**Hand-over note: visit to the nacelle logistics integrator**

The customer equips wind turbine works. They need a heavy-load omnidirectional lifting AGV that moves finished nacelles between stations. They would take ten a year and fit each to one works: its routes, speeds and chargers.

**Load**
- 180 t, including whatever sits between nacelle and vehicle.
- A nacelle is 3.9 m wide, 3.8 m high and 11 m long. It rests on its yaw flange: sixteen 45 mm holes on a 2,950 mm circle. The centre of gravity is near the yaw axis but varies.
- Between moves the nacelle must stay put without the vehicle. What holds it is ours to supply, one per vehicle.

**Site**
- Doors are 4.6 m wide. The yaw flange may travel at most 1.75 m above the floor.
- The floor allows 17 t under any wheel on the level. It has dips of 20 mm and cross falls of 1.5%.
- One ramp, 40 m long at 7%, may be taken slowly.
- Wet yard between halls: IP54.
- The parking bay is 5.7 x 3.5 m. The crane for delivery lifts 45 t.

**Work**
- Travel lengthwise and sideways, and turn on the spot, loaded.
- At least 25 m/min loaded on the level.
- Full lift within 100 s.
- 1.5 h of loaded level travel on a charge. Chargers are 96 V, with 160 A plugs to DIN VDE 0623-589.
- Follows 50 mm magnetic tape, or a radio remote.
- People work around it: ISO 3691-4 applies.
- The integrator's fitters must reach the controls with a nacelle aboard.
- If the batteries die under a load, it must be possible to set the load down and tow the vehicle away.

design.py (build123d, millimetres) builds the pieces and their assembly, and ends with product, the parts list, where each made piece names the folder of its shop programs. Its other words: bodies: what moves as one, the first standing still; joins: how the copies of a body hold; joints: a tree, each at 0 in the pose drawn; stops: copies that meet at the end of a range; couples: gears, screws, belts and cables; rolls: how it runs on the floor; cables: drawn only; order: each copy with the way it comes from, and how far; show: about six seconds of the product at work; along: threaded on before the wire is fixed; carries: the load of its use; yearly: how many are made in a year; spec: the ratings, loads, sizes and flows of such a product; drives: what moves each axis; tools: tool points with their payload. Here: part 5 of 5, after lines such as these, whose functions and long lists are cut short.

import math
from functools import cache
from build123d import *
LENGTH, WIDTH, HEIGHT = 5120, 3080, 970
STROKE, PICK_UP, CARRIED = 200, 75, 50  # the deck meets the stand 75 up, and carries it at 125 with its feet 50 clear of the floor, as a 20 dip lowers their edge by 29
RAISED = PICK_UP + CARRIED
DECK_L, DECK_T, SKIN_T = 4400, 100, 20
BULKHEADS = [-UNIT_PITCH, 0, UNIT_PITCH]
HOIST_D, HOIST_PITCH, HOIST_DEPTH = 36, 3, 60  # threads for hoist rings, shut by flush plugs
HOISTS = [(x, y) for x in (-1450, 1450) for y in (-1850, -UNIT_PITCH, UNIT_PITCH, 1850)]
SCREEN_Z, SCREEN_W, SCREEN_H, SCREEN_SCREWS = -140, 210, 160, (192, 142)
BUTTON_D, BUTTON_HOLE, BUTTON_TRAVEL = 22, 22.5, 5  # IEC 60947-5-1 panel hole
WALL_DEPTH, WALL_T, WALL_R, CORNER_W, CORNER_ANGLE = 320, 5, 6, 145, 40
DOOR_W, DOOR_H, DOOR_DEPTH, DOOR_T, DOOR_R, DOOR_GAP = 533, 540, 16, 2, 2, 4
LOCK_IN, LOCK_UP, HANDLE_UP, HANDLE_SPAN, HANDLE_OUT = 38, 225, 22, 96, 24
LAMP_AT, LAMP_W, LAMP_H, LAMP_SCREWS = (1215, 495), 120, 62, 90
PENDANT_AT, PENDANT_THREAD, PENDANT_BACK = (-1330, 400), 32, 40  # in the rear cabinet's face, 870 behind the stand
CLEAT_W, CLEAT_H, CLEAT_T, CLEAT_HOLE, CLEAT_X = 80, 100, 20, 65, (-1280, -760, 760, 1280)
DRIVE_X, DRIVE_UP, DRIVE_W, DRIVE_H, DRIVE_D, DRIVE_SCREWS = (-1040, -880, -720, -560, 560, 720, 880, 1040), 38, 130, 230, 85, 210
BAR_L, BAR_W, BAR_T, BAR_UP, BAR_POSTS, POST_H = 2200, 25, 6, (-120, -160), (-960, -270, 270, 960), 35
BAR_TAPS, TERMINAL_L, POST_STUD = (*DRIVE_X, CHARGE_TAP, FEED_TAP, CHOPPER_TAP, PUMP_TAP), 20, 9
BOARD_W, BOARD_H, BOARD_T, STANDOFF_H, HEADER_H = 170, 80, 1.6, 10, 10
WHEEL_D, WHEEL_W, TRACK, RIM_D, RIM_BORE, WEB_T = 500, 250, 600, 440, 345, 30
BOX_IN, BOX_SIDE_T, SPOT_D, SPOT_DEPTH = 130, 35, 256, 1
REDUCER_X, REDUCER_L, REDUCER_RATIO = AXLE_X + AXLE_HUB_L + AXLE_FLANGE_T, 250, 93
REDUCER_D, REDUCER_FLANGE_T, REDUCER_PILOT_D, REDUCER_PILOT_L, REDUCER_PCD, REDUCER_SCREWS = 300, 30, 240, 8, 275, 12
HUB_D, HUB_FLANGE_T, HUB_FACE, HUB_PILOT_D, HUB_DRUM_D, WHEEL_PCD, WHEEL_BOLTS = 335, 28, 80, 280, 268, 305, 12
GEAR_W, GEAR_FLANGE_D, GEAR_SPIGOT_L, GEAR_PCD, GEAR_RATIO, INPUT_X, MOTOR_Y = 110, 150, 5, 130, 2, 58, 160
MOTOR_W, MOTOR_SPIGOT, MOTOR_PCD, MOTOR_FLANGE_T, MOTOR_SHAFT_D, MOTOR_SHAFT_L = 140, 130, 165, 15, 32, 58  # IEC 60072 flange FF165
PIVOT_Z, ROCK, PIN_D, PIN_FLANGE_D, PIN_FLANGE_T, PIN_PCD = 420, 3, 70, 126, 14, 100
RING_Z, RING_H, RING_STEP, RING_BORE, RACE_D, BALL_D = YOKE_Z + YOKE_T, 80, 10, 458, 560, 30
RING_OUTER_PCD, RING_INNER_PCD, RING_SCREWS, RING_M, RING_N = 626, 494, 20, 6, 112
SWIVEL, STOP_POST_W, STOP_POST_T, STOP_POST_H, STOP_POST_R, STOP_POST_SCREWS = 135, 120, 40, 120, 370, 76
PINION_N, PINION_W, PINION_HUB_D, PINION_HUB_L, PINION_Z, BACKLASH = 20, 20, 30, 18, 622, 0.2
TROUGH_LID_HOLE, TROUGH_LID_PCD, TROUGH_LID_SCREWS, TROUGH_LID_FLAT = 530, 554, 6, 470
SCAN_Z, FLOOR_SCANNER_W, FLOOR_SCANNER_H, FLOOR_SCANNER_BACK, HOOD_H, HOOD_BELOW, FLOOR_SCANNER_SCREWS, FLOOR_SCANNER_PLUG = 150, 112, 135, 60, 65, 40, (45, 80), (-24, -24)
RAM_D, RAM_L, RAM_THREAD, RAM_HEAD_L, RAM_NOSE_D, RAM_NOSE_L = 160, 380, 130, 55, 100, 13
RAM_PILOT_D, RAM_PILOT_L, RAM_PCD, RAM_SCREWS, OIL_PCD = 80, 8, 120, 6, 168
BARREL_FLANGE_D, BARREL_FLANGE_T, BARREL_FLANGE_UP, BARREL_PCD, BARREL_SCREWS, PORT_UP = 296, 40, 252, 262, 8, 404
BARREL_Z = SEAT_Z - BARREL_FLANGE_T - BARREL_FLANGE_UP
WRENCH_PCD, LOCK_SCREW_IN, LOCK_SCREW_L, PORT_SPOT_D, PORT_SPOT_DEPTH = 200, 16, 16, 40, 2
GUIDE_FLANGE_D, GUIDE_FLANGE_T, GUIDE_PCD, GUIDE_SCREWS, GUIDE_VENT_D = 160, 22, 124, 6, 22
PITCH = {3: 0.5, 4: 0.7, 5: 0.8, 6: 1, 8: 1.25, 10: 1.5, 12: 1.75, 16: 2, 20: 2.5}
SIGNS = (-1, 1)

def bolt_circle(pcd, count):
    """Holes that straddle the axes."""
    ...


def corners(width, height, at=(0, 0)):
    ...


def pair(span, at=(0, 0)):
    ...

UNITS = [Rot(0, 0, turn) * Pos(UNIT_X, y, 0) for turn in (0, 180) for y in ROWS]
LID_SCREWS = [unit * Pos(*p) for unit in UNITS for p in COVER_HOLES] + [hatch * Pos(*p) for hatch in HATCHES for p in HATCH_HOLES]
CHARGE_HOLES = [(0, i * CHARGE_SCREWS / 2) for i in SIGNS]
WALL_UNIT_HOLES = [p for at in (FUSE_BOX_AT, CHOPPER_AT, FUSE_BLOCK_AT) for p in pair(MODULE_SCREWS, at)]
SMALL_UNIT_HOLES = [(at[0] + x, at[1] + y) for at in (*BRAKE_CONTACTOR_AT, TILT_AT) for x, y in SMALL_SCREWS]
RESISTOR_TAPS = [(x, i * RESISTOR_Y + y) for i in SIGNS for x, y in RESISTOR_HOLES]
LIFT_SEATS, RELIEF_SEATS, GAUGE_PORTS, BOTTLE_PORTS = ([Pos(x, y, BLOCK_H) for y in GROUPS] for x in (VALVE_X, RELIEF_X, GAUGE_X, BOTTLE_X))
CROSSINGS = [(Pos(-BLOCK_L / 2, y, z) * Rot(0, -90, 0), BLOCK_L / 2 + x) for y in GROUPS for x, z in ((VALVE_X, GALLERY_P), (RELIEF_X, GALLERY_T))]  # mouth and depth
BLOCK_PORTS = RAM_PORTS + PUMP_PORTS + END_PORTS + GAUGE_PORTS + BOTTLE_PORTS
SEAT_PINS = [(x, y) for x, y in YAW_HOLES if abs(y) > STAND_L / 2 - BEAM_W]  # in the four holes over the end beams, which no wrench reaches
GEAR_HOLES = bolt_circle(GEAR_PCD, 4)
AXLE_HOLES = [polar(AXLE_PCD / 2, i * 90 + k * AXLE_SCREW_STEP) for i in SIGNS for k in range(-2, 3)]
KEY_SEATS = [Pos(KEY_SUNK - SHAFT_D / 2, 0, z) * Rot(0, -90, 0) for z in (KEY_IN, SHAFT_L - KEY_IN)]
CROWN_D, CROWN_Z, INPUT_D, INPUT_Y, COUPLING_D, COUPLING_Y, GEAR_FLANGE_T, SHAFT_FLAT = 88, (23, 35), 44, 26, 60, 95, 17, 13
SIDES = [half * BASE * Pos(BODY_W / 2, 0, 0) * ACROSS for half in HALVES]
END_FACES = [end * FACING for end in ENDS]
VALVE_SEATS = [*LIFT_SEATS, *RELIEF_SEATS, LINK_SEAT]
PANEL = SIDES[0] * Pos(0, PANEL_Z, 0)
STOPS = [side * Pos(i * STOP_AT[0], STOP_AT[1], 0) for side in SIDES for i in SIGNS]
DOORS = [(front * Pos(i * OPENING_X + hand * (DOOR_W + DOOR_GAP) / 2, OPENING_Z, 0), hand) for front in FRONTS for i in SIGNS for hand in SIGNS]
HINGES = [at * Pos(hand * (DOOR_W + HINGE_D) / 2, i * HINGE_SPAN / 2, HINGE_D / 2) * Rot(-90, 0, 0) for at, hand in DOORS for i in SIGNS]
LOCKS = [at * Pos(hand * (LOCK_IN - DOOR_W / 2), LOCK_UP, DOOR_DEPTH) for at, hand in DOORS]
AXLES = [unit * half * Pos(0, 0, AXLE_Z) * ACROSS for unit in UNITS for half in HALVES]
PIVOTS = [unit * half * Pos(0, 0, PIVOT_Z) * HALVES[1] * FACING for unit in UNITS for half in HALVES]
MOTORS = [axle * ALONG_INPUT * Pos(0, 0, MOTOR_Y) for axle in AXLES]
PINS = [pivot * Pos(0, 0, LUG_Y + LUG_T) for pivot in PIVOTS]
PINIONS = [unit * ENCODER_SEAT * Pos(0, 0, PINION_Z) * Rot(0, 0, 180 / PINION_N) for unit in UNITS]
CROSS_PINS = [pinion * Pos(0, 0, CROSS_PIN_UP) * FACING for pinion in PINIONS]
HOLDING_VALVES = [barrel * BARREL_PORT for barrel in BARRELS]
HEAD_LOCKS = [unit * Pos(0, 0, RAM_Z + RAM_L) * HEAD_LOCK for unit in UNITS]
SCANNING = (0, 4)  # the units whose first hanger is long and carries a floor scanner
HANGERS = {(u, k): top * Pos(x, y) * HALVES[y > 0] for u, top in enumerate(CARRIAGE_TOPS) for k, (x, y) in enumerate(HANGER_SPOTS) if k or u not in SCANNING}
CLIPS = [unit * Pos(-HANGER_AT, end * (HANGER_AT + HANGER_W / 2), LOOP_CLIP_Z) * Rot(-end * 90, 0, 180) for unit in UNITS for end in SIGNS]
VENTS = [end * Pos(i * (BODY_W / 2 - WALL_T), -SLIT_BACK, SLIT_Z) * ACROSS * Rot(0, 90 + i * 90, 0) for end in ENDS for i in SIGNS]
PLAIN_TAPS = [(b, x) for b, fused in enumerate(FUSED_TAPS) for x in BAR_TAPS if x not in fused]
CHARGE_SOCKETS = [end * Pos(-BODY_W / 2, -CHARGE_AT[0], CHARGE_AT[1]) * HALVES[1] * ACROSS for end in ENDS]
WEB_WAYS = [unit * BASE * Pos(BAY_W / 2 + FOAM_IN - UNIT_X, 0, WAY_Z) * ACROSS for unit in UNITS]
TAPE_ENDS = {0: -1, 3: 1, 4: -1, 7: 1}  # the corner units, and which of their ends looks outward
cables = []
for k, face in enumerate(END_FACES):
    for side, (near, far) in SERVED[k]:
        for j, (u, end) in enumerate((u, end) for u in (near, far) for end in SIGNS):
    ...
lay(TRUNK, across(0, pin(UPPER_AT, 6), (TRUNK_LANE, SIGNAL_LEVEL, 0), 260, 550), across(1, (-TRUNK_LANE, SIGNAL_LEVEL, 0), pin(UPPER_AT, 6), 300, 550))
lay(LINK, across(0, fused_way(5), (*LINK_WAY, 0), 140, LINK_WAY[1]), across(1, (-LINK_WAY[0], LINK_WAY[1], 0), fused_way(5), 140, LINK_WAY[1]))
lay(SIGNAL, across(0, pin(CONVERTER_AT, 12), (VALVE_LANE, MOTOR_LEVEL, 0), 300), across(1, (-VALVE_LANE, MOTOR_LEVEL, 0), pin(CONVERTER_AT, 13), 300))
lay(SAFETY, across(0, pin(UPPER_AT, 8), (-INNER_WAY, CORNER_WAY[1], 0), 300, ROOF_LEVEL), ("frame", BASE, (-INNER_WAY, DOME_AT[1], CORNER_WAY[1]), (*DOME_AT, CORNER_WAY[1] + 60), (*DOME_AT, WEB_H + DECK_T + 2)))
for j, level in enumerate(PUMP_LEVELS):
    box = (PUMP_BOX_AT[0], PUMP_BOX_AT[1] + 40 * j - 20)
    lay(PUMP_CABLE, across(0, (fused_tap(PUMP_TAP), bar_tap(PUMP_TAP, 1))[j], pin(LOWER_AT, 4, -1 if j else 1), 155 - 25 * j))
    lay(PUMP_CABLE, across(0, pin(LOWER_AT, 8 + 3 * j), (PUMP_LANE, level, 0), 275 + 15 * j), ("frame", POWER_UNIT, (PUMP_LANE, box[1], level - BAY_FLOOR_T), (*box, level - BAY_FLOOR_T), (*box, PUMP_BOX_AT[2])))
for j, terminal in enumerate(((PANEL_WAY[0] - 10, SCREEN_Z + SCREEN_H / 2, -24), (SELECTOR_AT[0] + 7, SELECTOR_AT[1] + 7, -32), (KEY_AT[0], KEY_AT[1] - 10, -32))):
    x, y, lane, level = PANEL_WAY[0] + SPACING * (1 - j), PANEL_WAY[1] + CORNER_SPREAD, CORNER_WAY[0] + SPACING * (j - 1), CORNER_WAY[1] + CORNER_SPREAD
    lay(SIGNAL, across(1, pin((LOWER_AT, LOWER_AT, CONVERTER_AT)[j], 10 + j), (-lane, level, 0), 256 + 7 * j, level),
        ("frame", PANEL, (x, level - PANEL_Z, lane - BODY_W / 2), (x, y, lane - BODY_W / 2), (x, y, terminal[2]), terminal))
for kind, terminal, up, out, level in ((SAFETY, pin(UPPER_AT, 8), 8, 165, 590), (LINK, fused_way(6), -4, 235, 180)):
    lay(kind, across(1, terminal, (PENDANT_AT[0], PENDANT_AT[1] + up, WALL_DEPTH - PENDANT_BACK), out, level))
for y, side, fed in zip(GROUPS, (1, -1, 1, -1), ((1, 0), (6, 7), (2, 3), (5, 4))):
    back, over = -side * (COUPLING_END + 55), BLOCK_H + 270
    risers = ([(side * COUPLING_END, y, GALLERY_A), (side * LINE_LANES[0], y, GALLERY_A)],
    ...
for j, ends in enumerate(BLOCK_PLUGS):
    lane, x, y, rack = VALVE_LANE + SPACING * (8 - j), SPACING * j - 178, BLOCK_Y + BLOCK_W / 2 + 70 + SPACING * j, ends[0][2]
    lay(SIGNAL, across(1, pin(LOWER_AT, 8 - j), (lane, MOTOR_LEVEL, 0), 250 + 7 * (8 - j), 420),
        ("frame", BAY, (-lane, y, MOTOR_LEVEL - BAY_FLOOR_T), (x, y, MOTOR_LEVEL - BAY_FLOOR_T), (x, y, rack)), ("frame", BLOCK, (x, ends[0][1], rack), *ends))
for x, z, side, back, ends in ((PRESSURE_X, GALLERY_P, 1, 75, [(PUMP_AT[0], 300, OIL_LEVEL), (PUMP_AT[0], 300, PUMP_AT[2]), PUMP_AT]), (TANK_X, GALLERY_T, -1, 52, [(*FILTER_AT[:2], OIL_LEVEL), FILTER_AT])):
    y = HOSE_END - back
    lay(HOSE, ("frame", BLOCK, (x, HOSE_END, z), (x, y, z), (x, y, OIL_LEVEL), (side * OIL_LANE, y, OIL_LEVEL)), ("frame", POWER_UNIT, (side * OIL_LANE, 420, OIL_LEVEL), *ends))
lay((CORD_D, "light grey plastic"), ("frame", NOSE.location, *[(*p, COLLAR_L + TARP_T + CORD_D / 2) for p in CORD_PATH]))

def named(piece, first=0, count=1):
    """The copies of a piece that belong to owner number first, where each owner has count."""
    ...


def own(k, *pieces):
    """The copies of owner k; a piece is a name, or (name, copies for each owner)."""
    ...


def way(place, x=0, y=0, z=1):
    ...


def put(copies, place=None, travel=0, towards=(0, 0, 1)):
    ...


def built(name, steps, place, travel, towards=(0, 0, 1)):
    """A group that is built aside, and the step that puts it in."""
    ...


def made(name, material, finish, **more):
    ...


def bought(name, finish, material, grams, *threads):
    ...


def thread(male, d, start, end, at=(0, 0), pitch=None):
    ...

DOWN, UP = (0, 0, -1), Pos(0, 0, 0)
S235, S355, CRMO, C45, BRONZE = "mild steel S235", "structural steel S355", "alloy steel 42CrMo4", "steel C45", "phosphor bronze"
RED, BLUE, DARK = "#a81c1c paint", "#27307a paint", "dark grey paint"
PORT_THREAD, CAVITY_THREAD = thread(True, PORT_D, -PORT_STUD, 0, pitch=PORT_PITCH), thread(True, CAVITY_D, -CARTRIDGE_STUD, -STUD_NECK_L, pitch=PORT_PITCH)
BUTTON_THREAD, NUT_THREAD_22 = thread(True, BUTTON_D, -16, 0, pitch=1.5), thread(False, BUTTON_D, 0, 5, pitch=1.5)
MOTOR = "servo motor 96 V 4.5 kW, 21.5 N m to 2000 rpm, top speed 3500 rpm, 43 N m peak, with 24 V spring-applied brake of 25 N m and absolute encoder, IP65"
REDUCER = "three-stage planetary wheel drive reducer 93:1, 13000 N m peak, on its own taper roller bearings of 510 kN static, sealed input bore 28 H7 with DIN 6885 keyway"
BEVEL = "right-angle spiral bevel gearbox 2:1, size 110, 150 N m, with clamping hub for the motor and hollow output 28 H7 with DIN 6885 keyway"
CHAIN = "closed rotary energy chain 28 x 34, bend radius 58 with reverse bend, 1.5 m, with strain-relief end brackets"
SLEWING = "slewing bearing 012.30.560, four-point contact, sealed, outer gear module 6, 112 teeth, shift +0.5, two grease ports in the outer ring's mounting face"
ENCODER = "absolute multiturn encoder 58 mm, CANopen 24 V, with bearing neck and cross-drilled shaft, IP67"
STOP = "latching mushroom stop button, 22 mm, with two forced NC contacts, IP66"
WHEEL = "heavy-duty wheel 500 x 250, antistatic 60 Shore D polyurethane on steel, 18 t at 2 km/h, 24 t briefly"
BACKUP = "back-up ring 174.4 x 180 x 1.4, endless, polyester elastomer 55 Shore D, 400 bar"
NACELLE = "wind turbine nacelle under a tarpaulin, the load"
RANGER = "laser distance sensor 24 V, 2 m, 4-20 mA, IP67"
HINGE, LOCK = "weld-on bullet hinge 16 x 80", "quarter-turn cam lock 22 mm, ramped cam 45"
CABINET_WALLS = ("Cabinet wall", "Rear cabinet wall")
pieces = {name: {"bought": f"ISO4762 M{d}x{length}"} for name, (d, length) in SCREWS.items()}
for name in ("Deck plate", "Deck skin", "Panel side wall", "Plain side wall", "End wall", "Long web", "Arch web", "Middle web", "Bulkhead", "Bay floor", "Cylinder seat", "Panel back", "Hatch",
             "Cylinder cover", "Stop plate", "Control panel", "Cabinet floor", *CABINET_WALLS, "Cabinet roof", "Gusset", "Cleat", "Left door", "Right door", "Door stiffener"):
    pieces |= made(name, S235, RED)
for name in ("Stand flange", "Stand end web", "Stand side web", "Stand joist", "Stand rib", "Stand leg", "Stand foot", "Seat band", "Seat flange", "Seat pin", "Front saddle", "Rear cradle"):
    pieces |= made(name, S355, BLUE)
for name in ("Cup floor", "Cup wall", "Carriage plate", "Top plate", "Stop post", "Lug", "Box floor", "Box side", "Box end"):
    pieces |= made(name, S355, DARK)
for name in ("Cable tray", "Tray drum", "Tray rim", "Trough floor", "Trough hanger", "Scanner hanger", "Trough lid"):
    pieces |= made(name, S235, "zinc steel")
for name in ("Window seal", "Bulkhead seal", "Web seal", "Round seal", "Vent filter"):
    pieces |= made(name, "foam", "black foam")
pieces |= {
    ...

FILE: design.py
    **made("Ram head", BRONZE, "bronze", threads=[thread(False, RAM_THREAD, 0, RAM_HEAD_L, pitch=2)]),
    **made("Joist stiffener", S355, BLUE), **made("End stiffener", S355, BLUE),
    "Lid screw": {"bought": "ISO10642 M12x40"},
    "Tray screw": {"bought": "ISO10642 M6x16"},
    "Pinion pin": bought("slotted spring pin 4 x 30, ISO 8752", "blackened steel", "spring steel", 2),
    **{name: {"bought": f"ISO4026 M8x{LOCK_SCREW_L}"} for name in ("Barrel lock screw", "Head lock screw")},
    **{name: {"bought": "ISO4026 M16x16"} for name in ("Hatch plug", "Cover plug")},
    "Hoist plug": bought("flat-point socket plug M36x3 x 50", "zinc steel", "steel", 330, thread(True, HOIST_D, -50, 0, pitch=HOIST_PITCH)),
    "Terminal nut": {"bought": "ISO4032 M8"},
    "Door gasket": bought("self-adhesive soft EPDM sponge strip 15 x 20, 8 kPa at 30%", "black foam", "foam", 90),
    "Slot grommet": bought("grommet strip for 6 mm sheet, EPDM", "black rubber", "rubber EPDM", 6),
    **{name: bought("lined P-clip 18 x 15, DIN 3016", "zinc steel", "steel", 13) for name in ("Cable clip", "Web clip")},
    "Encoder clip": bought("lined P-clip 6 x 15, DIN 3016", "zinc steel", "steel", 7),
    "Stand pad": bought("fabric-reinforced rubber bearing pad 150 x 300 x 6, friction 0.5, 20 MPa", "black rubber", "rubber", 320),
    "Charging socket": bought("battery charging socket 160 A 150 V DC, DIN VDE 0623-589, finger-safe, with pilot contacts, flap and brass inserts, IP54", "grey plastic", "PA6-GF30 V0", 560,
                              *[thread(False, 6, 0, 13, p) for p in CHARGE_HOLES]),
    **{name: bought(f"flush-end fuse link 250 V DC, {amps} A gR, M8", "white plastic", "ceramic", 240, thread(False, 8, 0, 16)) for name, amps in (("Drive fuse", 80), ("Chopper fuse", 250), ("Pump fuse", 160))},
    "Fuse box": bought("covered two-way fuse holder 250 V DC with links of 160 A and 16 A", "grey plastic", "PA6-GF30 V0", 700),
    "Fuse block": bought("seven-way blade fuse block 32 V DC with minus bar, 6 mm2 terminals and fuses of 5 to 30 A", "black plastic", "PA6-GF30 V0", 450),
    "Brake chopper": bought("brake chopper for a 96 V battery, 250 A, for an outside resistor, with input for its temperature probe, CANopen", "aluminium", "aluminium", 1600),
    "Brake resistor": bought("aluminium plate braking resistor 96 V, 0.5 ohm, 18 kW for 4 min on a 40 mm steel plate, with temperature probe and thermal cut-out, IP65", "aluminium", "aluminium", 28000),
    "Brake contactor": bought("contactor with mirror contact and suppressed 24 V coil, three poles in series: 20 A at 110 V DC-5", "grey plastic", "PA6-GF30 V0", 290),
    "Tilt sensor": bought("two-axis inclination sensor 24 V, 15 degrees to 0.05, CANopen", "black plastic", "PBT-GF30", 150),
    "Breather": bought("drain and breather plug M22x1.5, IP66", "black plastic", "PA6", 14, BUTTON_THREAD),
    "Breather nut": bought("panel nut M22x1.5", "grey plastic", "PA6", 4, NUT_THREAD_22),
    "Cap O-ring": {"bought": "ORING 174x3.5", "material": "rubber NBR"},
    "Gland O-ring": {"bought": "ORING 174x3.5", "material": "rubber NBR"},
    "Cap back-up ring": bought(BACKUP, "orange plastic", "TPE", 3),
    "Gland back-up ring": bought(BACKUP, "orange plastic", "TPE", 3),
    "Rod seal": bought("hydraulic rod seal 160 x 175 x 12, polyurethane u-cup, 400 bar", "blue rubber", "polyurethane rubber", 45),
    "Wiper": bought("rod wiper 160 x 172 x 7", "black rubber", "rubber NBR", 20),
    **{name: bought("cone grease nipple M10x1", "zinc steel", "steel", 6, thread(True, 10, -5.5, 0, pitch=1)) for name in ("Grease nipple", "Ring grease nipple")},
    "Wheel centre": bought(WHEEL, "light grey paint", "steel", 122000),
    "Wheel tread": bought(WHEEL, "#c9c8b4 plastic", "polyurethane", 13000),
    "Reducer case": bought(REDUCER, "#3c5a78 paint", "ductile iron", 34000, *[thread(False, 16, 0, REDUCER_FLANGE_T, p) for p in bolt_circle(REDUCER_PCD, REDUCER_SCREWS)]),
    "Reducer output": bought(REDUCER, "light grey paint", "steel", 64000, *[thread(False, 16, HUB_FACE - HUB_FLANGE_T, HUB_FACE, p) for p in bolt_circle(WHEEL_PCD, WHEEL_BOLTS)]),
    "Reducer input": bought(REDUCER, "ground steel", "steel", 2500),
    "Bevel gear case": bought(BEVEL, "#3c5a78 paint", "ductile iron", 8500, *[thread(False, 8, BOX_IN - GEAR_FLANGE_T - 1, BOX_IN, p) for p in GEAR_HOLES],
                              *[{"male": False, "d": 10, "pitch": PITCH[10], "from": [MOTOR_Y - GEAR_FLANGE_T, y, INPUT_X + z], "to": [MOTOR_Y, y, INPUT_X + z]} for y, z in bolt_circle(MOTOR_PCD, 4)]),
    "Bevel gear output": bought(BEVEL, "ground steel", "steel", 1600),
    "Bevel gear input": bought(BEVEL, "ground steel", "steel", 1400),
    "Servo motor": bought(MOTOR, "black paint", "aluminium", 17000),
    "Servo motor rotor": bought(MOTOR, "ground steel", "steel", 7000),
    "Shaft key": bought("parallel key 8 x 7 x 36, DIN 6885 A", "ground steel", C45, 15),
    "Stop post dowel": bought("hardened dowel pin 16 x 50, ISO 8734", "ground steel", "bearing steel 100Cr6", 79),
    "Energy chain inner run": bought(CHAIN, "black plastic", "PA6-GF30", 340),
    "Energy chain outer run": bought(CHAIN, "black plastic", "PA6-GF30", 410),
    "Floor scanner": bought("safety laser scanner with levelling bracket, IEC 61496 type 3, PL d, 275 degrees, 9 m field, switched field sets, two OSSD, 24 V 7 W, IP65", "black plastic", "aluminium", 1400,
                            *[{"male": False, "d": 6, "pitch": PITCH[6], "from": [0, -12, up], "to": [0, 0, up]} for up in FLOOR_SCANNER_SCREWS]),
    "Slewing inner ring": bought(SLEWING, "ground steel", "alloy steel 42CrMo4", 45000, *[thread(False, 16, RING_H - 35, RING_H, p) for p in bolt_circle(RING_INNER_PCD, RING_SCREWS)]),
    "Slewing outer ring": bought(SLEWING, "blackened steel", "alloy steel 42CrMo4", 52000, *[thread(False, 16, 0, 35, p) for p in bolt_circle(RING_OUTER_PCD, RING_SCREWS)]),
    "Angle encoder": bought(ENCODER, "aluminium", "aluminium", 700),
    "Angle encoder shaft": bought(ENCODER, "stainless steel", "stainless steel 304", 85),
    "Tape sensor": bought("magnetic tape guide sensor 24 V, CANopen, for 50 mm tape, IP67", "blue plastic", "aluminium", 450),
    "Stroke sensor": bought("laser stroke sensor M18x1, 24 V, 50-350 mm, 4-20 mA", "stainless steel", "stainless steel 304", 80, thread(True, 18, -28, 0, pitch=1)),
    "Holding valve": bought("load-holding and hose-burst valve with shock relief at 220 bar, 24 V 20 W solenoid, M18x1.5", "zinc steel", "steel", 520, PORT_THREAD),
    "Lift valve": bought("three-way proportional seat cartridge valve, tight when off, 24 V 30 W, 250 bar, 20 l/min, M22x1.5", "black paint", "steel", 900, CAVITY_THREAD),
    "Relief valve": bought("relief cartridge valve with manual dump, set to 220 bar, 40 l/min, M22x1.5", "zinc steel", "steel", 260, CAVITY_THREAD),
    "Link valve": bought("two-way seat cartridge valve, tight both ways, normally shut, 24 V 20 W, 250 bar, M22x1.5", "black paint", "steel", 450, CAVITY_THREAD),
    "Neck O-ring": {"bought": "ORING 19.3x2.2", "material": "rubber NBR"},
    "Cartridge O-ring": {"bought": "ORING 16x1.8", "material": "rubber NBR"},
    "Nose O-ring": {"bought": "ORING 14x1.8", "material": "rubber NBR"},
    "Drilling plug": bought("socket plug M10x1 with face seal, ISO 9974", "zinc steel", "steel", 7, thread(True, 10, -8, 0, pitch=1)),
    "Accumulator": bought("diaphragm accumulator 0.75 l, nitrogen, 250 bar", "black paint", "steel", 2800, PORT_THREAD),
    "Pressure sensor": bought("pressure transmitter 250 bar, 24 V, 4-20 mA", "stainless steel", "stainless steel 304", 90, PORT_THREAD),
    "Tube coupling": bought("straight stud coupling 15L, M18x1.5 with face seal, ISO 8434-1", "zinc steel", "steel", 95, PORT_THREAD),
    "Port plug": bought("port plug M18x1.5 with face seal, ISO 9974", "zinc steel", "steel", 50, PORT_THREAD),
    "Hydraulic power unit": bought("hydraulic power unit 96 V 9 kW, 32 l/min at 140 bar and 22 l/min at 200 bar, 65 l tank with oil, relief valve and filter", "#3c5a78 paint", "steel", 190000),
    "Battery": bought("lithium iron phosphate battery 96 V 300 Ah with BMS, protection, thermistors and fuse, IP65", "grey paint", "steel", 290000),
    "Servo drive": bought("servo drive 96 V, 60 A, 150 A peak, CANopen, safe torque off", "black paint", "aluminium", 2600),
    "Contactor": bought("DC contactor 120 V 500 A with precharge, coil 24 V", "black plastic", "PA6-GF30 V0", 900),
    "Fuse switch": bought("fuse switch disconnector 250 V DC, 450 A", "grey plastic", "PA6-GF30 V0", 1400),
    "IO module": bought("remote I/O and valve module 24 V, short-circuit-proof outputs, CANopen", "light grey plastic", "PC-ABS V0", 600),
    "Converter": bought("DC/DC converter 96 V to 24 V, 500 W, isolated, with input fuse, remote on/off and output diode", "aluminium", "aluminium", 1300),
    "Safety controller": bought("two-channel safety controller 24 V, PL e", "yellow plastic", "PC-ABS V0", 600),
    "Pump controller": bought("pump motor controller 96 V 150 A, CANopen", "aluminium", "aluminium", 1800),
    "PLC": bought("vehicle PLC 24 V, short-circuit-proof outputs, two CAN ports", "dark grey plastic", "PC-ABS V0", 700),
    "Busbar insulator": bought("busbar insulator M8 x 35", "#8a2a1a plastic", "bakelite", 55, thread(True, 8, -POST_STUD, 0), thread(False, 8, POST_H - 14, POST_H)),
    "Standoff": bought("hexagon standoff M4 x 10, male and female", "brass", "brass", 3, thread(True, 4, -6, 0), thread(False, 4, STANDOFF_H - 8, STANDOFF_H)),
    "Radio receiver": bought("radio receiver in a dome, for two remotes at once, each with stop and hold-to-run button, 24 V, CANopen, with stop relays, M20x1.5 stud", "black plastic", "ASA", 600, thread(True, 20, 2 - SKIN_T, 0, pitch=1.5)),
    "Emergency stop body": bought(STOP, "yellow plastic", "PA6", 42, BUTTON_THREAD),
    "Emergency stop head": bought(STOP, "red plastic", "PA6", 14),
    "Emergency stop nut": bought("panel nut M22x1.5", "grey plastic", "PA6", 4, NUT_THREAD_22),
    "Switch nut": bought("panel nut M22x1.5", "grey plastic", "PA6", 4, NUT_THREAD_22),
    "Reset button nut": bought("panel nut M22x1.5", "grey plastic", "PA6", 4, NUT_THREAD_22),
    "Key switch": bought("key switch 22 mm, 24 V, 2 NO", "chrome", "zinc", 90, BUTTON_THREAD),
    "Mode selector": bought("selector switch 22 mm, 24 V: tape, remote, pendant", "chrome", "zinc", 90, BUTTON_THREAD),
    "Reset button": bought("push button 22 mm, 24 V, 1 NO", "chrome", "zinc", 60, BUTTON_THREAD),
    "Touch screen": bought("touch screen 7 inch, 24 V 8 W, CANopen, IP65, brass inserts", "grey plastic", "PC-ABS V0", 700, *[thread(False, 4, -10, 0, p) for p in corners(*SCREEN_SCREWS)]),
    "Pendant socket": bought("circular socket with cap, 2 poles of 40 A and 10 for signals, M32x1.5, IP67", "aluminium", "aluminium", 220, thread(True, PENDANT_THREAD, -16, 0, pitch=1.5)),
    "Pendant socket nut": bought("panel nut M32x1.5", "chrome", "brass", 16, thread(False, PENDANT_THREAD, 0, 5, pitch=1.5)),
    "Earthing boss": bought("earthing boss M20x1.5", "stainless steel", "stainless steel 304", 510, thread(True, 20, -14, 0, pitch=1.5)),
    "Centring sensor": bought(RANGER, "black plastic", "PC", 150),
    "Centring sensor lens": bought(RANGER, "light grey plastic", "PC", 5),
    "Warning lamp": bought("LED warning lamp with sounder 24 V 6 W, IP67, brass inserts", "#241a16 plastic", "PC", 180, *[thread(False, 6, 0, 14, p) for p in pair(LAMP_SCREWS)]),
    "Laser scanner": bought("safety laser scanner with bracket, IEC 61496 type 3, PL d, 4 m field, two OSSD, 24 V 4 W, IP65", "black plastic", "PC", 1100),
    "Hinge pin half": bought(HINGE, RED, S235, 75),
    "Hinge sleeve half": bought(HINGE, RED, S235, 48),
    "Lock case": bought(LOCK, "chrome", "zinc", 60, thread(True, BUTTON_D, -DOOR_T, 6, pitch=1.5)),
    "Lock plug": bought(LOCK, "chrome", "zinc", 60),
    "Lock bezel": bought("bezel nut M22x1.5", "chrome", "zinc", 9, NUT_THREAD_22),
    "Door handle": bought("bar handle, 96 mm centres", "stainless steel", "stainless steel 304", 80, *[thread(False, 4, 0, 11, (0, i * HANDLE_SPAN / 2)) for i in SIGNS]),
    "Nacelle cover": {**bought(NACELLE, "#b4b6aa paint", "glass-fibre laminate", 6000000), "prop": True},
    "Nacelle machinery": {**bought(NACELLE, "grey paint", "steel", 169500000), "prop": True},
    "Nacelle tarpaulin": {**bought(NACELLE, "#1f3f66 plastic", "PVC", 20000), "prop": True},
}

bodies, joints, joins, couples, stops, drives = {"frame": []}, [], [], [], [], []


def joint(name, kind, on, moves, place, axis, copies, **more):
    bodies[moves] = copies
    joints.append({"name": name, "type": kind, "on": on, "moves": moves, "at": list(place.position), "axis": axis, **more})


def join(kind, first, *others):
    joins.extend([first, other, kind] for other in others)


def wheel_steps(w):
    """One side of a drive box, from the bevel gear out to the wheel."""
    axle, motor, inward = AXLES[w], MOTORS[w], DOWN
    shaft = [put(own(w, "Half shaft")), put(own(w, ("Shaft key", 2)), axle * KEY_SEATS[0], 10)]
    drive = [put(own(w, "Axle flange")), put(own(w, "Reducer case", "Reducer output", "Reducer input"), axle, 20), put(own(w, ("Reducer screw", REDUCER_SCREWS)), axle, 110, inward)]
    screws = own(w, ("Axle screw", len(AXLE_HOLES)))
    return [
        {"put": own(w, "Bevel gear case", "Bevel gear output", "Bevel gear input"), "path": [way(axle, z=-GEAR_SPIGOT_L - 0.5), [0, 0, 420]]},
        put(own(w, ("Bevel gear screw", len(GEAR_HOLES))), axle, 60), *built(f"shaft {w + 1}", shaft, axle, 90), *built(f"wheel drive {w + 1}", drive, axle, 130),
        {"put": screws[:5], "path": [way(axle, z=-BOX_IN), [0, 0, -120]]}, {"put": screws[5:], "path": [way(axle, z=-70), [0, 0, 250]]},
        put(own(w, "Servo motor", "Servo motor rotor"), motor, 130), put(own(w, ("Motor screw", 4)), motor, 80),
        put(own(w, "Wheel centre", "Wheel tread"), axle, 300), put(own(w, ("Wheel bolt", WHEEL_BOLTS)), axle, 80)]


def hangers(u):
    short = [f"Trough hanger-{k + 1}" for k, (owner, _) in enumerate(HANGERS) if owner == u]
    return short + (own(SCANNING.index(u), "Scanner hanger") if u in SCANNING else [])


def unit_steps(u):
    """A whole wheel unit with its cylinder, built on the bench and raised into the frame."""
    n, sides = u + 1, (2 * u, 2 * u + 1)
    gland = [put(own(u, "Gland")), *[put(own(u, seal), UP, 40, DOWN) for seal in ("Rod seal", "Wiper")], *[put(own(u, ring), UP, 80) for ring in ("Gland back-up ring", "Gland O-ring")]]
    cap = [put(own(u, "Barrel cap")), *[put(own(u, ring), UP, 15, DOWN) for ring in ("Cap back-up ring", "Cap O-ring")]]
    cylinder = [put(own(u, "Barrel")), *built(f"ram {n}", [put(own(u, "Ram")), put(own(u, "Ram head"), UP, 75), put(own(u, "Head lock screw"), HEAD_LOCKS[u], 30)], UP, 550), *built(f"gland {n}", gland, UP, 230, DOWN),
                *built(f"cap {n}", cap, UP, 60), put(own(u, ("Barrel lock screw", 2)), HEAD_LOCKS[u], 25)]
    tray = [put(own(u, "Cable tray")), put(own(u, "Tray drum"), UP, 20), {"put": own(u, ("Slot grommet", 2)), "in_place": "threaded"}]  # the strip is pushed onto the slot's edge
    trough = [put(own(u, "Trough floor")), put(own(u, "Tray rim"), UP, 20), put(hangers(u), UP, 140, DOWN),
              *[put(own(w, piece), CLIPS[w], 20) for w in sides for piece in ("Cable clip", "Clip screw")]]
    yoke = [put(own(u, "Top plate")), put(own(u, ("Lug", 2)), UP, 20, DOWN), put(own(u, "Slewing outer ring", "Slewing inner ring"), UP, 130),
            put(own(u, "Stop post dowel"), UP, 110), put(own(u, "Stop post"), UP, 90), put(own(u, ("Outer ring screw", RING_SCREWS), ("Stop post screw", 2), ("Ring grease nipple", 2)), UP, 90, DOWN),
            *built(f"tray {n}", tray, UP, 130), put(own(u, ("Tray screw", 4)), UP, 80),
            *[put(own(w, "Energy chain inner run", "Energy chain outer run"), UP, 130) for w in sides], put(own(u, ("Inner chain screw", 2)), UP, 50),
            *built(f"trough {n}", trough, UP, 200, DOWN), put(own(u, ("Outer chain screw", 2)), UP, 60)]
    box = [put(own(u, "Box floor")), put(own(u, ("Box side", 2)), UP, 20), put(own(u, ("Box end", 2)), UP, 410), *[put(own(w, "Rocking bush"), PIVOTS[w], 60) for w in sides]]
    if u in TAPE_ENDS:
        t = list(TAPE_ENDS).index(u)
        bodies[f"drive box {n}"] += own(t, "Tape sensor", ("Tape sensor screw", 2))
        box += [put(own(t, "Tape sensor"), UP, 20, DOWN), put(own(t, ("Tape sensor screw", 2)), UP, 50, DOWN)]
    unit = [put(own(u, "Carriage plate")), put(own(u, "Cup wall"), UP, 20, DOWN), put(own(u, "Cup floor"), UP, 20, DOWN),
            put(own(u, "Guide rod"), UP, 45), put(own(u, ("Guide rod screw", GUIDE_SCREWS)), UP, 60),
            *built(f"cylinder {n}", cylinder, UP, 500), put(own(u, ("Ram screw", RAM_SCREWS)), UP, 80, DOWN),
            put(own(u, "Angle encoder", "Angle encoder shaft"), UP, 110), put(own(u, ("Encoder screw", 2)), UP, 80), put(own(u, "Encoder pinion"), UP, 50, DOWN), put(own(u, "Pinion pin"), CROSS_PINS[u], 90),
            *built(f"yoke {n}", yoke, UP, 300, DOWN), put(own(u, ("Inner ring screw", RING_SCREWS)), UP, 80),
            put(own(u, "Trough lid"), UP, 320), put(own(u, "Encoder clip"), UP, 20), put(own(u, ("Trough lid screw", TROUGH_LID_SCREWS), ("Hanger screw", 4), "Encoder clip screw"), UP, 40),
            *built(f"box {n}", box + [step for w in sides for step in wheel_steps(w)], UP, 200, DOWN),
            *[step for w in sides for step in (put(own(w, "Rocking pin"), PINS[w], 130), put(own(w, ("Pin screw", 4), "Grease nipple"), PINS[w], 40))]]
    if u in SCANNING:
        s = SCANNING.index(u)
        bodies[f"carriage {n}"] += own(s, "Floor scanner", ("Floor scanner screw", 2))
        unit += [put(own(s, "Floor scanner"), UNITS[u], 20, (0, -1, 0)), put(own(s, ("Floor scanner screw", 2)), UNITS[u], 45, (0, 1, 0))]
    return [put(own(u, ("Web clip", 4)), WEB_WAYS[u], 20), put(own(u, ("Web clip screw", 4)), WEB_WAYS[u], 30),
            *built(f"unit {n}", unit, UP, 850, DOWN), put(own(u, ("Barrel screw", BARREL_SCREWS), "Stroke sensor"), UP, 230),
            {"put": own(u, "Holding valve"), "path": [way(HOLDING_VALVES[u], z=15), [0, 0, 130]]}]


for u, unit in enumerate(UNITS):
    n = u + 1
    joint(f"lift {n}", "slide", "frame", f"carriage {n}", unit * Pos(0, 0, BARREL_Z), DOWN, range=[-RAISED, STROKE - RAISED],
          copies=own(u, "Ram", "Ram head", "Head lock screw", ("Ram screw", RAM_SCREWS), "Cup floor", "Cup wall", "Carriage plate", "Guide rod", ("Guide rod screw", GUIDE_SCREWS), "Slewing inner ring", ("Inner ring screw", RING_SCREWS),
                     "Angle encoder", ("Encoder screw", 2), "Encoder clip", "Encoder clip screw", "Trough lid", ("Trough lid screw", TROUGH_LID_SCREWS), ("Hanger screw", 4), "Trough floor", "Tray rim",
                     *[(name, 2) for name in ("Energy chain outer run", "Outer chain screw", "Cable clip", "Clip screw")]) + hangers(u))
    # No steering motor: the two wheel drives turn the unit, and hold it, by the difference of their speeds.
    joint(f"swivel {n}", "hinge", f"carriage {n}", f"yoke {n}", unit * Pos(0, 0, RING_Z + RING_H / 2), [0, 0, 1], range=[-SWIVEL, SWIVEL],
          copies=own(u, "Top plate", "Slewing outer ring", ("Outer ring screw", RING_SCREWS), "Stop post", "Stop post dowel", "Cable tray", "Tray drum", ("Tray screw", 4), ("Pin screw", 8),
                     *[(name, 2) for name in ("Stop post screw", "Slot grommet", "Energy chain inner run", "Inner chain screw", "Lug", "Rocking pin", "Grease nipple", "Ring grease nipple")]))
    joint(f"encoder {n}", "hinge", f"carriage {n}", f"pinion {n}", PINIONS[u], [0, 0, 1], own(u, "Encoder pinion", "Angle encoder shaft", "Pinion pin"))
    joint(f"rock {n}", "hinge", f"yoke {n}", f"drive box {n}", unit * Pos(0, 0, PIVOT_Z), [0, 1, 0], range=[-ROCK, ROCK], holds_by="load",
          copies=own(u, "Box floor", *[(name, 2) for name in ("Box side", "Box end", "Rocking bush", "Bevel gear case", "Servo motor", "Axle flange", "Reducer case")],
                     ("Bevel gear screw", 2 * len(GEAR_HOLES)), ("Motor screw", 8), ("Axle screw", 2 * len(AXLE_HOLES)), ("Reducer screw", 2 * REDUCER_SCREWS)))
    couples.append({"follows": f"encoder {n}", "drive": f"swivel {n}", "ratio": -RING_N / PINION_N, "between": own(u, "Encoder pinion", "Slewing outer ring")})
    stops += [{"joint": f"lift {n}", "at": -RAISED, "between": own(u, "Ram", "Barrel cap")}, {"joint": f"lift {n}", "at": STROKE - RAISED, "between": own(u, "Ram head", "Gland")},
              *[{"joint": f"swivel {n}", "at": i * SWIVEL, "between": own(u, "Stop post", "Carriage plate")} for i in SIGNS],
              *[{"joint": f"rock {n}", "at": i * ROCK, "between": [named("Box side", u, 2)[(i > 0) == (u < 4)], *own(u, "Top plate")]} for i in SIGNS]]
    # The 160 ram at 146 bar and at the pump's 200 bar; an eighth of payload, stand and frame is 257 kN. Its "brake" is the holding valve
    drives.append({"joint": f"lift {n}", "by": own(u, "Barrel", "Ram"), "rated": 294000, "peak": 400000, "speed": 3.3, "brake": True})
    join("weld", *own(u, "Cable tray", "Tray drum"))
    join("weld", *own(u, "Trough floor", "Tray rim"), *hangers(u))
    join("press", *own(u, "Stop post dowel", "Top plate"))
    join("press", *own(u, "Pinion pin", "Angle encoder shaft"))
    join("glue", *own(u, "Web seal"), f"Long web-{u // 4 + 1}")
    join("weld", *own(u, "Cup wall", "Cup floor", "Carriage plate"))
    join("weld", *own(u, "Top plate", ("Lug", 2)))
    join("weld", *own(u, "Box floor", ("Box side", 2), ("Box end", 2)))
    join("weld", *own(u, "Cylinder seat"), "Deck plate-1")
    join("press", *own(u, "Guide bush", "Cylinder seat"))
    join("press", *own(u, "Gland", "Rod seal"))  # it is folded into its groove and springs out
    for w in (2 * u, 2 * u + 1):
        m = w + 1
        joint(f"wheel {m}", "hinge", f"drive box {n}", f"wheel {m}", AXLES[w] * Pos(0, 0, TRACK / 2), [1, 0, 0], own(w, "Reducer output", "Wheel centre", "Wheel tread", ("Wheel bolt", WHEEL_BOLTS)))
        joint(f"half shaft {m}", "hinge", f"drive box {n}", f"half shaft {m}", AXLES[w] * Pos(0, 0, BOX_IN), [1, 0, 0], own(w, "Bevel gear output", "Half shaft", ("Shaft key", 2), "Reducer input"))
        joint(f"motor {m}", "hinge", f"drive box {n}", f"rotor {m}", MOTORS[w], way(MOTORS[w]), own(w, "Servo motor rotor", "Bevel gear input"))
        couples += [{"follows": f"half shaft {m}", "drive": f"wheel {m}", "ratio": -REDUCER_RATIO, "between": own(w, "Reducer input", "Reducer output"), "unit": True},
                    {"follows": f"motor {m}", "drive": f"half shaft {m}", "ratio": GEAR_RATIO * way(AXLES[w])[0], "between": own(w, "Bevel gear input", "Bevel gear output"), "unit": True}]
        # Loaded, a wheel needs 660 N m on the level, 1340 speeding up at 0.2 m/s2, 3600 on 5 degrees, and 5000 to swivel on the spot at friction 0.7 (6700 at 1).
        # The gears, 186:1 together, pass 91%; rated torque holds to 65 degrees a second, and rated power above that. Only opposed wheels are given more than 4300 N m.
        drives.append({"joint": f"wheel {m}", "by": own(w, "Servo motor", "Servo motor rotor"), "rated": 3600, "peak": 7200, "speed": 112, "brake": True})
        join("weld", *own(w, "Box side"), *own(u, ("Box end", 2)))
        join("press", *own(w, "Box end", "Rocking bush"))
        join("press", *own(w, "Half shaft", ("Shaft key", 2)))

for d, (at, hand) in enumerate(DOORS):
    leaf = own(d // 2, "Right door" if hand > 0 else "Left door")
    joint(f"door {d + 1}", "hinge", "frame", f"door {d + 1}", HINGES[2 * d], [0, 0, hand], range=[0, 100], after={f"lock {d + 1}": 90}, holds_by="hand", lifts_off=True,
          copies=leaf + own(d, "Door stiffener", "Door gasket", ("Hinge sleeve half", 2), "Lock case", "Lock bezel") + (own(d // 2, "Door handle", ("Handle screw", 2)) if hand > 0 else []))
    joint(f"lock {d + 1}", "hinge", f"door {d + 1}", f"lock plug {d + 1}", LOCKS[d], way(LOCKS[d], z=-hand), own(d, "Lock plug"), range=[0, 90], holds_by=own(d, "Lock plug", "Lock case"))
    join("weld", *leaf, *own(d, "Door stiffener", ("Hinge sleeve half", 2)))
    join("glue", *leaf, *own(d, "Door gasket"))
    join("weld", *named(CABINET_WALLS[d // 4]), *own(d, ("Hinge pin half", 2)))
for k, at in enumerate(STOPS):
    joint(f"emergency stop {k + 1}", "slide", "frame", f"stop head {k + 1}", at, way(at, z=-1), own(k, "Emergency stop head"), range=[0, BUTTON_TRAVEL])

LOAD = own(0, "Nacelle cover", "Nacelle machinery", "Nacelle tarpaulin")
stand_webs = own(0, ("Stand end web", 2), ("Stand side web", 2), ("Stand joist", 2), ("Stand rib", 8))
stiffeners = own(0, ("Joist stiffener", 16), ("End stiffener", 8))
join("weld", "Stand flange-1", *stand_webs, *stiffeners, *named("Stand leg", 0, 8))
join("weld", "Stand flange-2", *stiffeners, *own(0, ("Stand end web", 2), ("Stand side web", 2), ("Stand joist", 2), "Seat band", "Front saddle", "Rear cradle"))
join("weld", "Seat flange-1", "Seat band-1", *named("Seat pin", 0, len(SEAT_PINS)))
join("rests", "Nacelle machinery-1", "Seat flange-1")
join("glue", "Stand flange-1", *named("Stand pad", 0, 16))
for pad in named("Stand pad", 0, 16):
    join("rests", pad, "Deck skin-1")
for k in range(2):
    join("weld", *own(k, "Stand joist", ("Joist stiffener", 8)), *named("Stand side web", 0, 2))
    join("weld", *own(k, "Stand end web", ("End stiffener", 4)), *named("Stand side web", 0, 2))
for k in range(4):
    join("weld", *own(k, "Stand foot", ("Stand leg", 2)))

# Welds are MAG fillets, preheated on plate over 30; the frame and the units' weldments are stress-relieved before their seats are machined.
SIDE_WALLS = ["Panel side wall-1", "Plain side wall-1"]
join("weld", "Deck plate-1", "Deck skin-1", *SIDE_WALLS, *own(0, ("End wall", 2), ("Long web", 2), ("Arch web", 4), ("Middle web", 2), ("Bulkhead", 3)))
join("weld", "Panel side wall-1", "Panel back-1")
join("glue", "Arch web-2", "Round seal-5")
join("glue", "Panel back-1", "Round seal-6")
for k in range(len(BULKHEADS)):
    join("glue", *own(k, "Bulkhead", ("Bulkhead seal", 2)))
for k in range(2):
    cross = own(k, ("Arch web", 2), "Middle web") + named("End wall", 0, 2)
    join("weld", *own(k, "Long web"), *cross, *named("Bulkhead", 0, 3), "Bay floor-1")
    join("weld", SIDE_WALLS[k], *cross)
    join("glue", *own(k, "End wall", ("Window seal", 2), ("Round seal", 2)))
    join("glue", *named(CABINET_WALLS[k]), *own(k, ("Vent filter", 2)))
    join("weld", *own(k, "Cabinet floor", ("Gusset", 2)), *named(CABINET_WALLS[k]), *named("Cleat", 2 * k, 4))
    join("weld", *own(k, "Cabinet roof"), *named(CABINET_WALLS[k]), *named("Cleat", 2 * k + 1, 4))


def cabinet_steps(k):
    """The electrics go on the end wall first; the hood, with its doors hung, goes over them."""
    face, behind = END_FACES[k], DOWN
    over_cleats = [[0, 0, CLEAT_H + 30], way(face, z=-WALL_DEPTH)]
    hood = [put(own(k, "Cabinet floor")), put(named(CABINET_WALLS[k]), UP, 20), put(named("Cleat", 2 * k, 4) + own(k, ("Gusset", 2)), UP, 20),
            put(own(k, "Cabinet roof"), UP, 20), put(named("Cleat", 2 * k + 1, 4), face, 30, behind), put(own(k, ("Hinge pin half", 8)), face, 20),
            *[put(own(v, "Vent filter"), VENTS[v], 20) for v in (2 * k, 2 * k + 1)]]
    for d in range(4 * k, 4 * k + 4):
        leaf = [put(bodies[f"door {d + 1}"][0]), put(own(d, ("Hinge sleeve half", 2)), face, 20), put(own(d, "Door stiffener"), face, 20, behind), put(own(d, "Door gasket"), face, 20, behind)]
        if DOORS[d][1] > 0:
            leaf += [put(own(d // 2, "Door handle"), face, 20), put(own(d // 2, ("Handle screw", 2)), face, 20, behind)]
        hung = {"put": [f"@door {d + 1}"], "turn": {"at": list(HINGES[2 * d].position), "axis": [0, 0, DOORS[d][1]], "angle": 60}, "path": [[0, 0, 30], way(face, z=60)]}
        hood += [{"group": f"door {d + 1}", "steps": leaf}, hung, put(own(d, "Lock case", "Lock plug"), face, 40, behind), put(own(d, "Lock bezel"), face, 20)]
    hood += [put(own(k, ("Warning lamp", 2), ("Breather", 2), "Reset button") + ["Pendant socket-1"] * k, face, 50),
             put(own(k, ("Lamp screw", 4), ("Breather nut", 2), "Reset button nut") + ["Pendant socket nut-1"] * k, face, 50, behind),
             {"put": own(k, "Laser scanner"), "path": [way(face, z=-60), *over_cleats]}, {"put": own(k, ("Scanner screw", 2)), "path": over_cleats},
             put(own(k, "Charging socket"), CHARGE_SOCKETS[k], 130), put(own(k, ("Socket screw", 2)), CHARGE_SOCKETS[k], 30, behind)]
    fuses, bars = own(k, ("Drive fuse", len(DRIVE_X)), "Chopper fuse") + ["Pump fuse-1"] * (k == 0), []
    for b, fused in ((2 * k, fuses), (2 * k + 1, [])):
        nuts = [nut for nut, (bar, x) in zip(named("Terminal nut", 0, len(PLAIN_TAPS)), PLAIN_TAPS) if bar == b]
        bars += built(f"busbar {b + 1}", [put(own(b, "Busbar")), put(own(b, ("Terminal screw", len(BAR_TAPS))), face, 25, behind), put(nuts + fused, face, 20)], face, 120)
    return [put(own(k, ("Window seal", 2), ("Round seal", 2)), face, 50), put(own(k, "Backplate", "Fuse box", "Brake chopper", "Fuse block"), face, 20),
            put(own(k, ("Wall unit screw", len(WALL_UNIT_HOLES)), ("Backplate screw", 6), ("Busbar insulator", 8), ("Standoff", 6)), face, 120), *bars,
            put(own(k, ("Servo drive", 8), ("Contactor", 2), ("Brake contactor", 2), "Tilt sensor", "Fuse switch", "IO module", "Converter", "Safety controller", "Brake board") + [("Pump controller-1", "PLC-1")[k]], face, 120),
            put(own(k, ("Drive screw", 16), ("Module screw", 14), ("Small unit screw", len(SMALL_UNIT_HOLES)), ("Busbar screw", 8), ("Board screw", 6)), face, 120),
            *built(f"cabinet {k + 1}", hood, face, 150), put(own(k, ("Cabinet screw", 8)), face, 90, behind)]

def block_steps():
    """The block is fitted and tested on the bench, and lowered through its hatch."""
    block = [put("Valve block-1")]
    for k, (valve, seat) in enumerate(zip(own(0, ("Lift valve", 4), ("Relief valve", 4), "Link valve"), VALVE_SEATS)):
        rings = own(k, "Neck O-ring", "Cartridge O-ring", "Nose O-ring")[:2 + (k < len(LIFT_SEATS))]
        block += built(f"cartridge {k + 1}", [put(valve), *[put(ring, seat, 65, DOWN) for ring in rings]], seat, 70)
    fittings = own(0, ("Tube coupling", 10), ("Port plug", 2), ("Pressure sensor", 4), ("Accumulator", 4), ("Drilling plug", 8))
    block += [put(copy, port, 20) for copy, port in zip(fittings, BLOCK_PORTS + [mouth for mouth, depth in CROSSINGS])]
    return [*built("valve block", block, UP, 780), put(named("Block screw", 0, 4), UP, 790)]


order = [
    put("Deck plate-1"), put("Deck skin-1", UP, 30), put(named("Cylinder seat", 0, 8), UP, 30, DOWN), put(named("Long web", 0, 2), UP, 30, DOWN), put(named("Bulkhead", 0, 3), UP, 700, DOWN),
    put(own(0, ("Arch web", 4), ("Middle web", 2), ("End wall", 2)), UP, 700, DOWN), put("Bay floor-1", UP, 60, DOWN),
    *built("panel side", [put("Panel side wall-1"), put("Panel back-1", SIDES[0], 30, DOWN)], SIDES[0], 100), put("Plain side wall-1", SIDES[1], 80),
    put([*named("Bulkhead seal", 0, 6), "Round seal-5"], UP, 60, (0, 1, 0)), put("Round seal-6", PANEL, 30, DOWN), *[put(own(u, "Web seal"), at, 50) for u, at in enumerate(WEB_WAYS)],
    put(named("Guide bush", 0, 8), UP, 720, DOWN), *cabinet_steps(0), *cabinet_steps(1), *[step for u in range(len(UNITS)) for step in unit_steps(u)],
    put(own(0, ("Battery", 2), "Hydraulic power unit"), UP, 780), put(named("Bay screw", 0, 12), UP, 790), *block_steps(),
    put(named("Brake resistor", 0, 2), UP, 110, DOWN), put(named("Resistor screw", 0, len(RESISTOR_TAPS)), UP, 70, DOWN),
    *[step for k, at in enumerate(STOPS) for step in (
        *built(f"emergency stop {k + 1}", [put(own(k, "Stop plate")), put(own(k, "Emergency stop body", "Emergency stop head"), at, 50), put(own(k, "Emergency stop nut"), at, 50, DOWN)], at, 50),
        put(own(k, "Centring sensor", "Centring sensor lens"), at, 30), put(own(k, ("Stop plate screw", 2), ("Centring sensor screw", 2)), at, 40))],
    *built("control panel", [put("Control panel-1"), put("Touch screen-1", PANEL, 20, DOWN), put(own(0, ("Screen screw", 4), "Key switch", "Mode selector"), PANEL, 50), put(named("Switch nut", 0, 2), PANEL, 50, DOWN)], PANEL, 50),
    put(own(0, ("Panel screw", 6), "Earthing boss"), PANEL, 30), put(own(0, ("Hatch", 4), ("Cylinder cover", 8), "Radio receiver"), UP, 30), put(own(0, ("Lid screw", len(LID_SCREWS)), ("Hatch plug", 8), ("Cover plug", 16), ("Hoist plug", len(HOISTS))), UP, 60),
    *built("stand", [put("Stand flange-1"), put(named("Stand side web", 0, 2), UP, 20), put(own(0, ("Stand end web", 2), ("Stand joist", 2), ("Stand rib", 8)), UP, 210), put(stiffeners, UP, 210), put("Stand flange-2", UP, 20),
                     put(named("Stand leg", 0, 8), UP, 20, DOWN), put(named("Stand foot", 0, 4), UP, 20, DOWN), put(own(0, "Seat band", "Front saddle", "Rear cradle"), UP, 20),
                     *built("seat", [put("Seat flange-1"), put(named("Seat pin", 0, len(SEAT_PINS)), UP, 90, DOWN)], UP, 30), put(named("Stand pad", 0, 16), UP, 20, DOWN)], UP, 1100),
    put(LOAD, UP, 100)]


def copies_in(steps):
    return [copy for step in steps for copy in (copies_in(step["steps"]) if "steps" in step else step["put"]) if copy[0] != "@"]


# The frame stands on all eight cylinders side by side. Their strokes count from it: as the rams draw in, it sinks toward the wheels.
moving = {copy for copies in bodies.values() for copy in copies}
bodies["frame"] = [copy for copy in copies_in(order) if copy not in moving]


def pose(lift, swivel=0):
    """All eight units together."""
    return {f"{axis} {n + 1}": value for axis, value in (("lift", lift), ("swivel", swivel)) for n in range(len(UNITS))}


product = {
    "name": "Omnidirectional lifting AGV, 180 t",
    "yearly": 10,
    "pieces": pieces, "bodies": bodies, "joins": joins, "joints": joints, "stops": stops, "couples": couples, "drives": drives, "cables": cables, "order": order,
    "rolls": {"along": [0, -1, 0], "wheels": [[f"wheel {m}", f"Wheel tread-{m}"] for m in range(1, 17)]},
    "tools": [{"on": "Deck skin-1", "at": [0, 0, HEIGHT + RAISED], "payload_kg": 180000}],
    "carries": [{"on": ["Deck skin-1"], "newtons": 1766000}],
    "show": [{"move": {"roll": 1500}, "seconds": 1.8}, {"move": pose(0, 90), "seconds": 1.1}, {"move": pose(0), "seconds": 0.9},
             {"move": pose(-RAISED), "seconds": 1.2}, {"move": pose(0), "seconds": 1.2}],
    "spec": {"grams": 44300000, "volts": 96, "ip": 54, "loads": [{"in": "Barrel-1", "bar": 220}, {"joint": "wheel 1", "newton_metres": 7200}]},
}
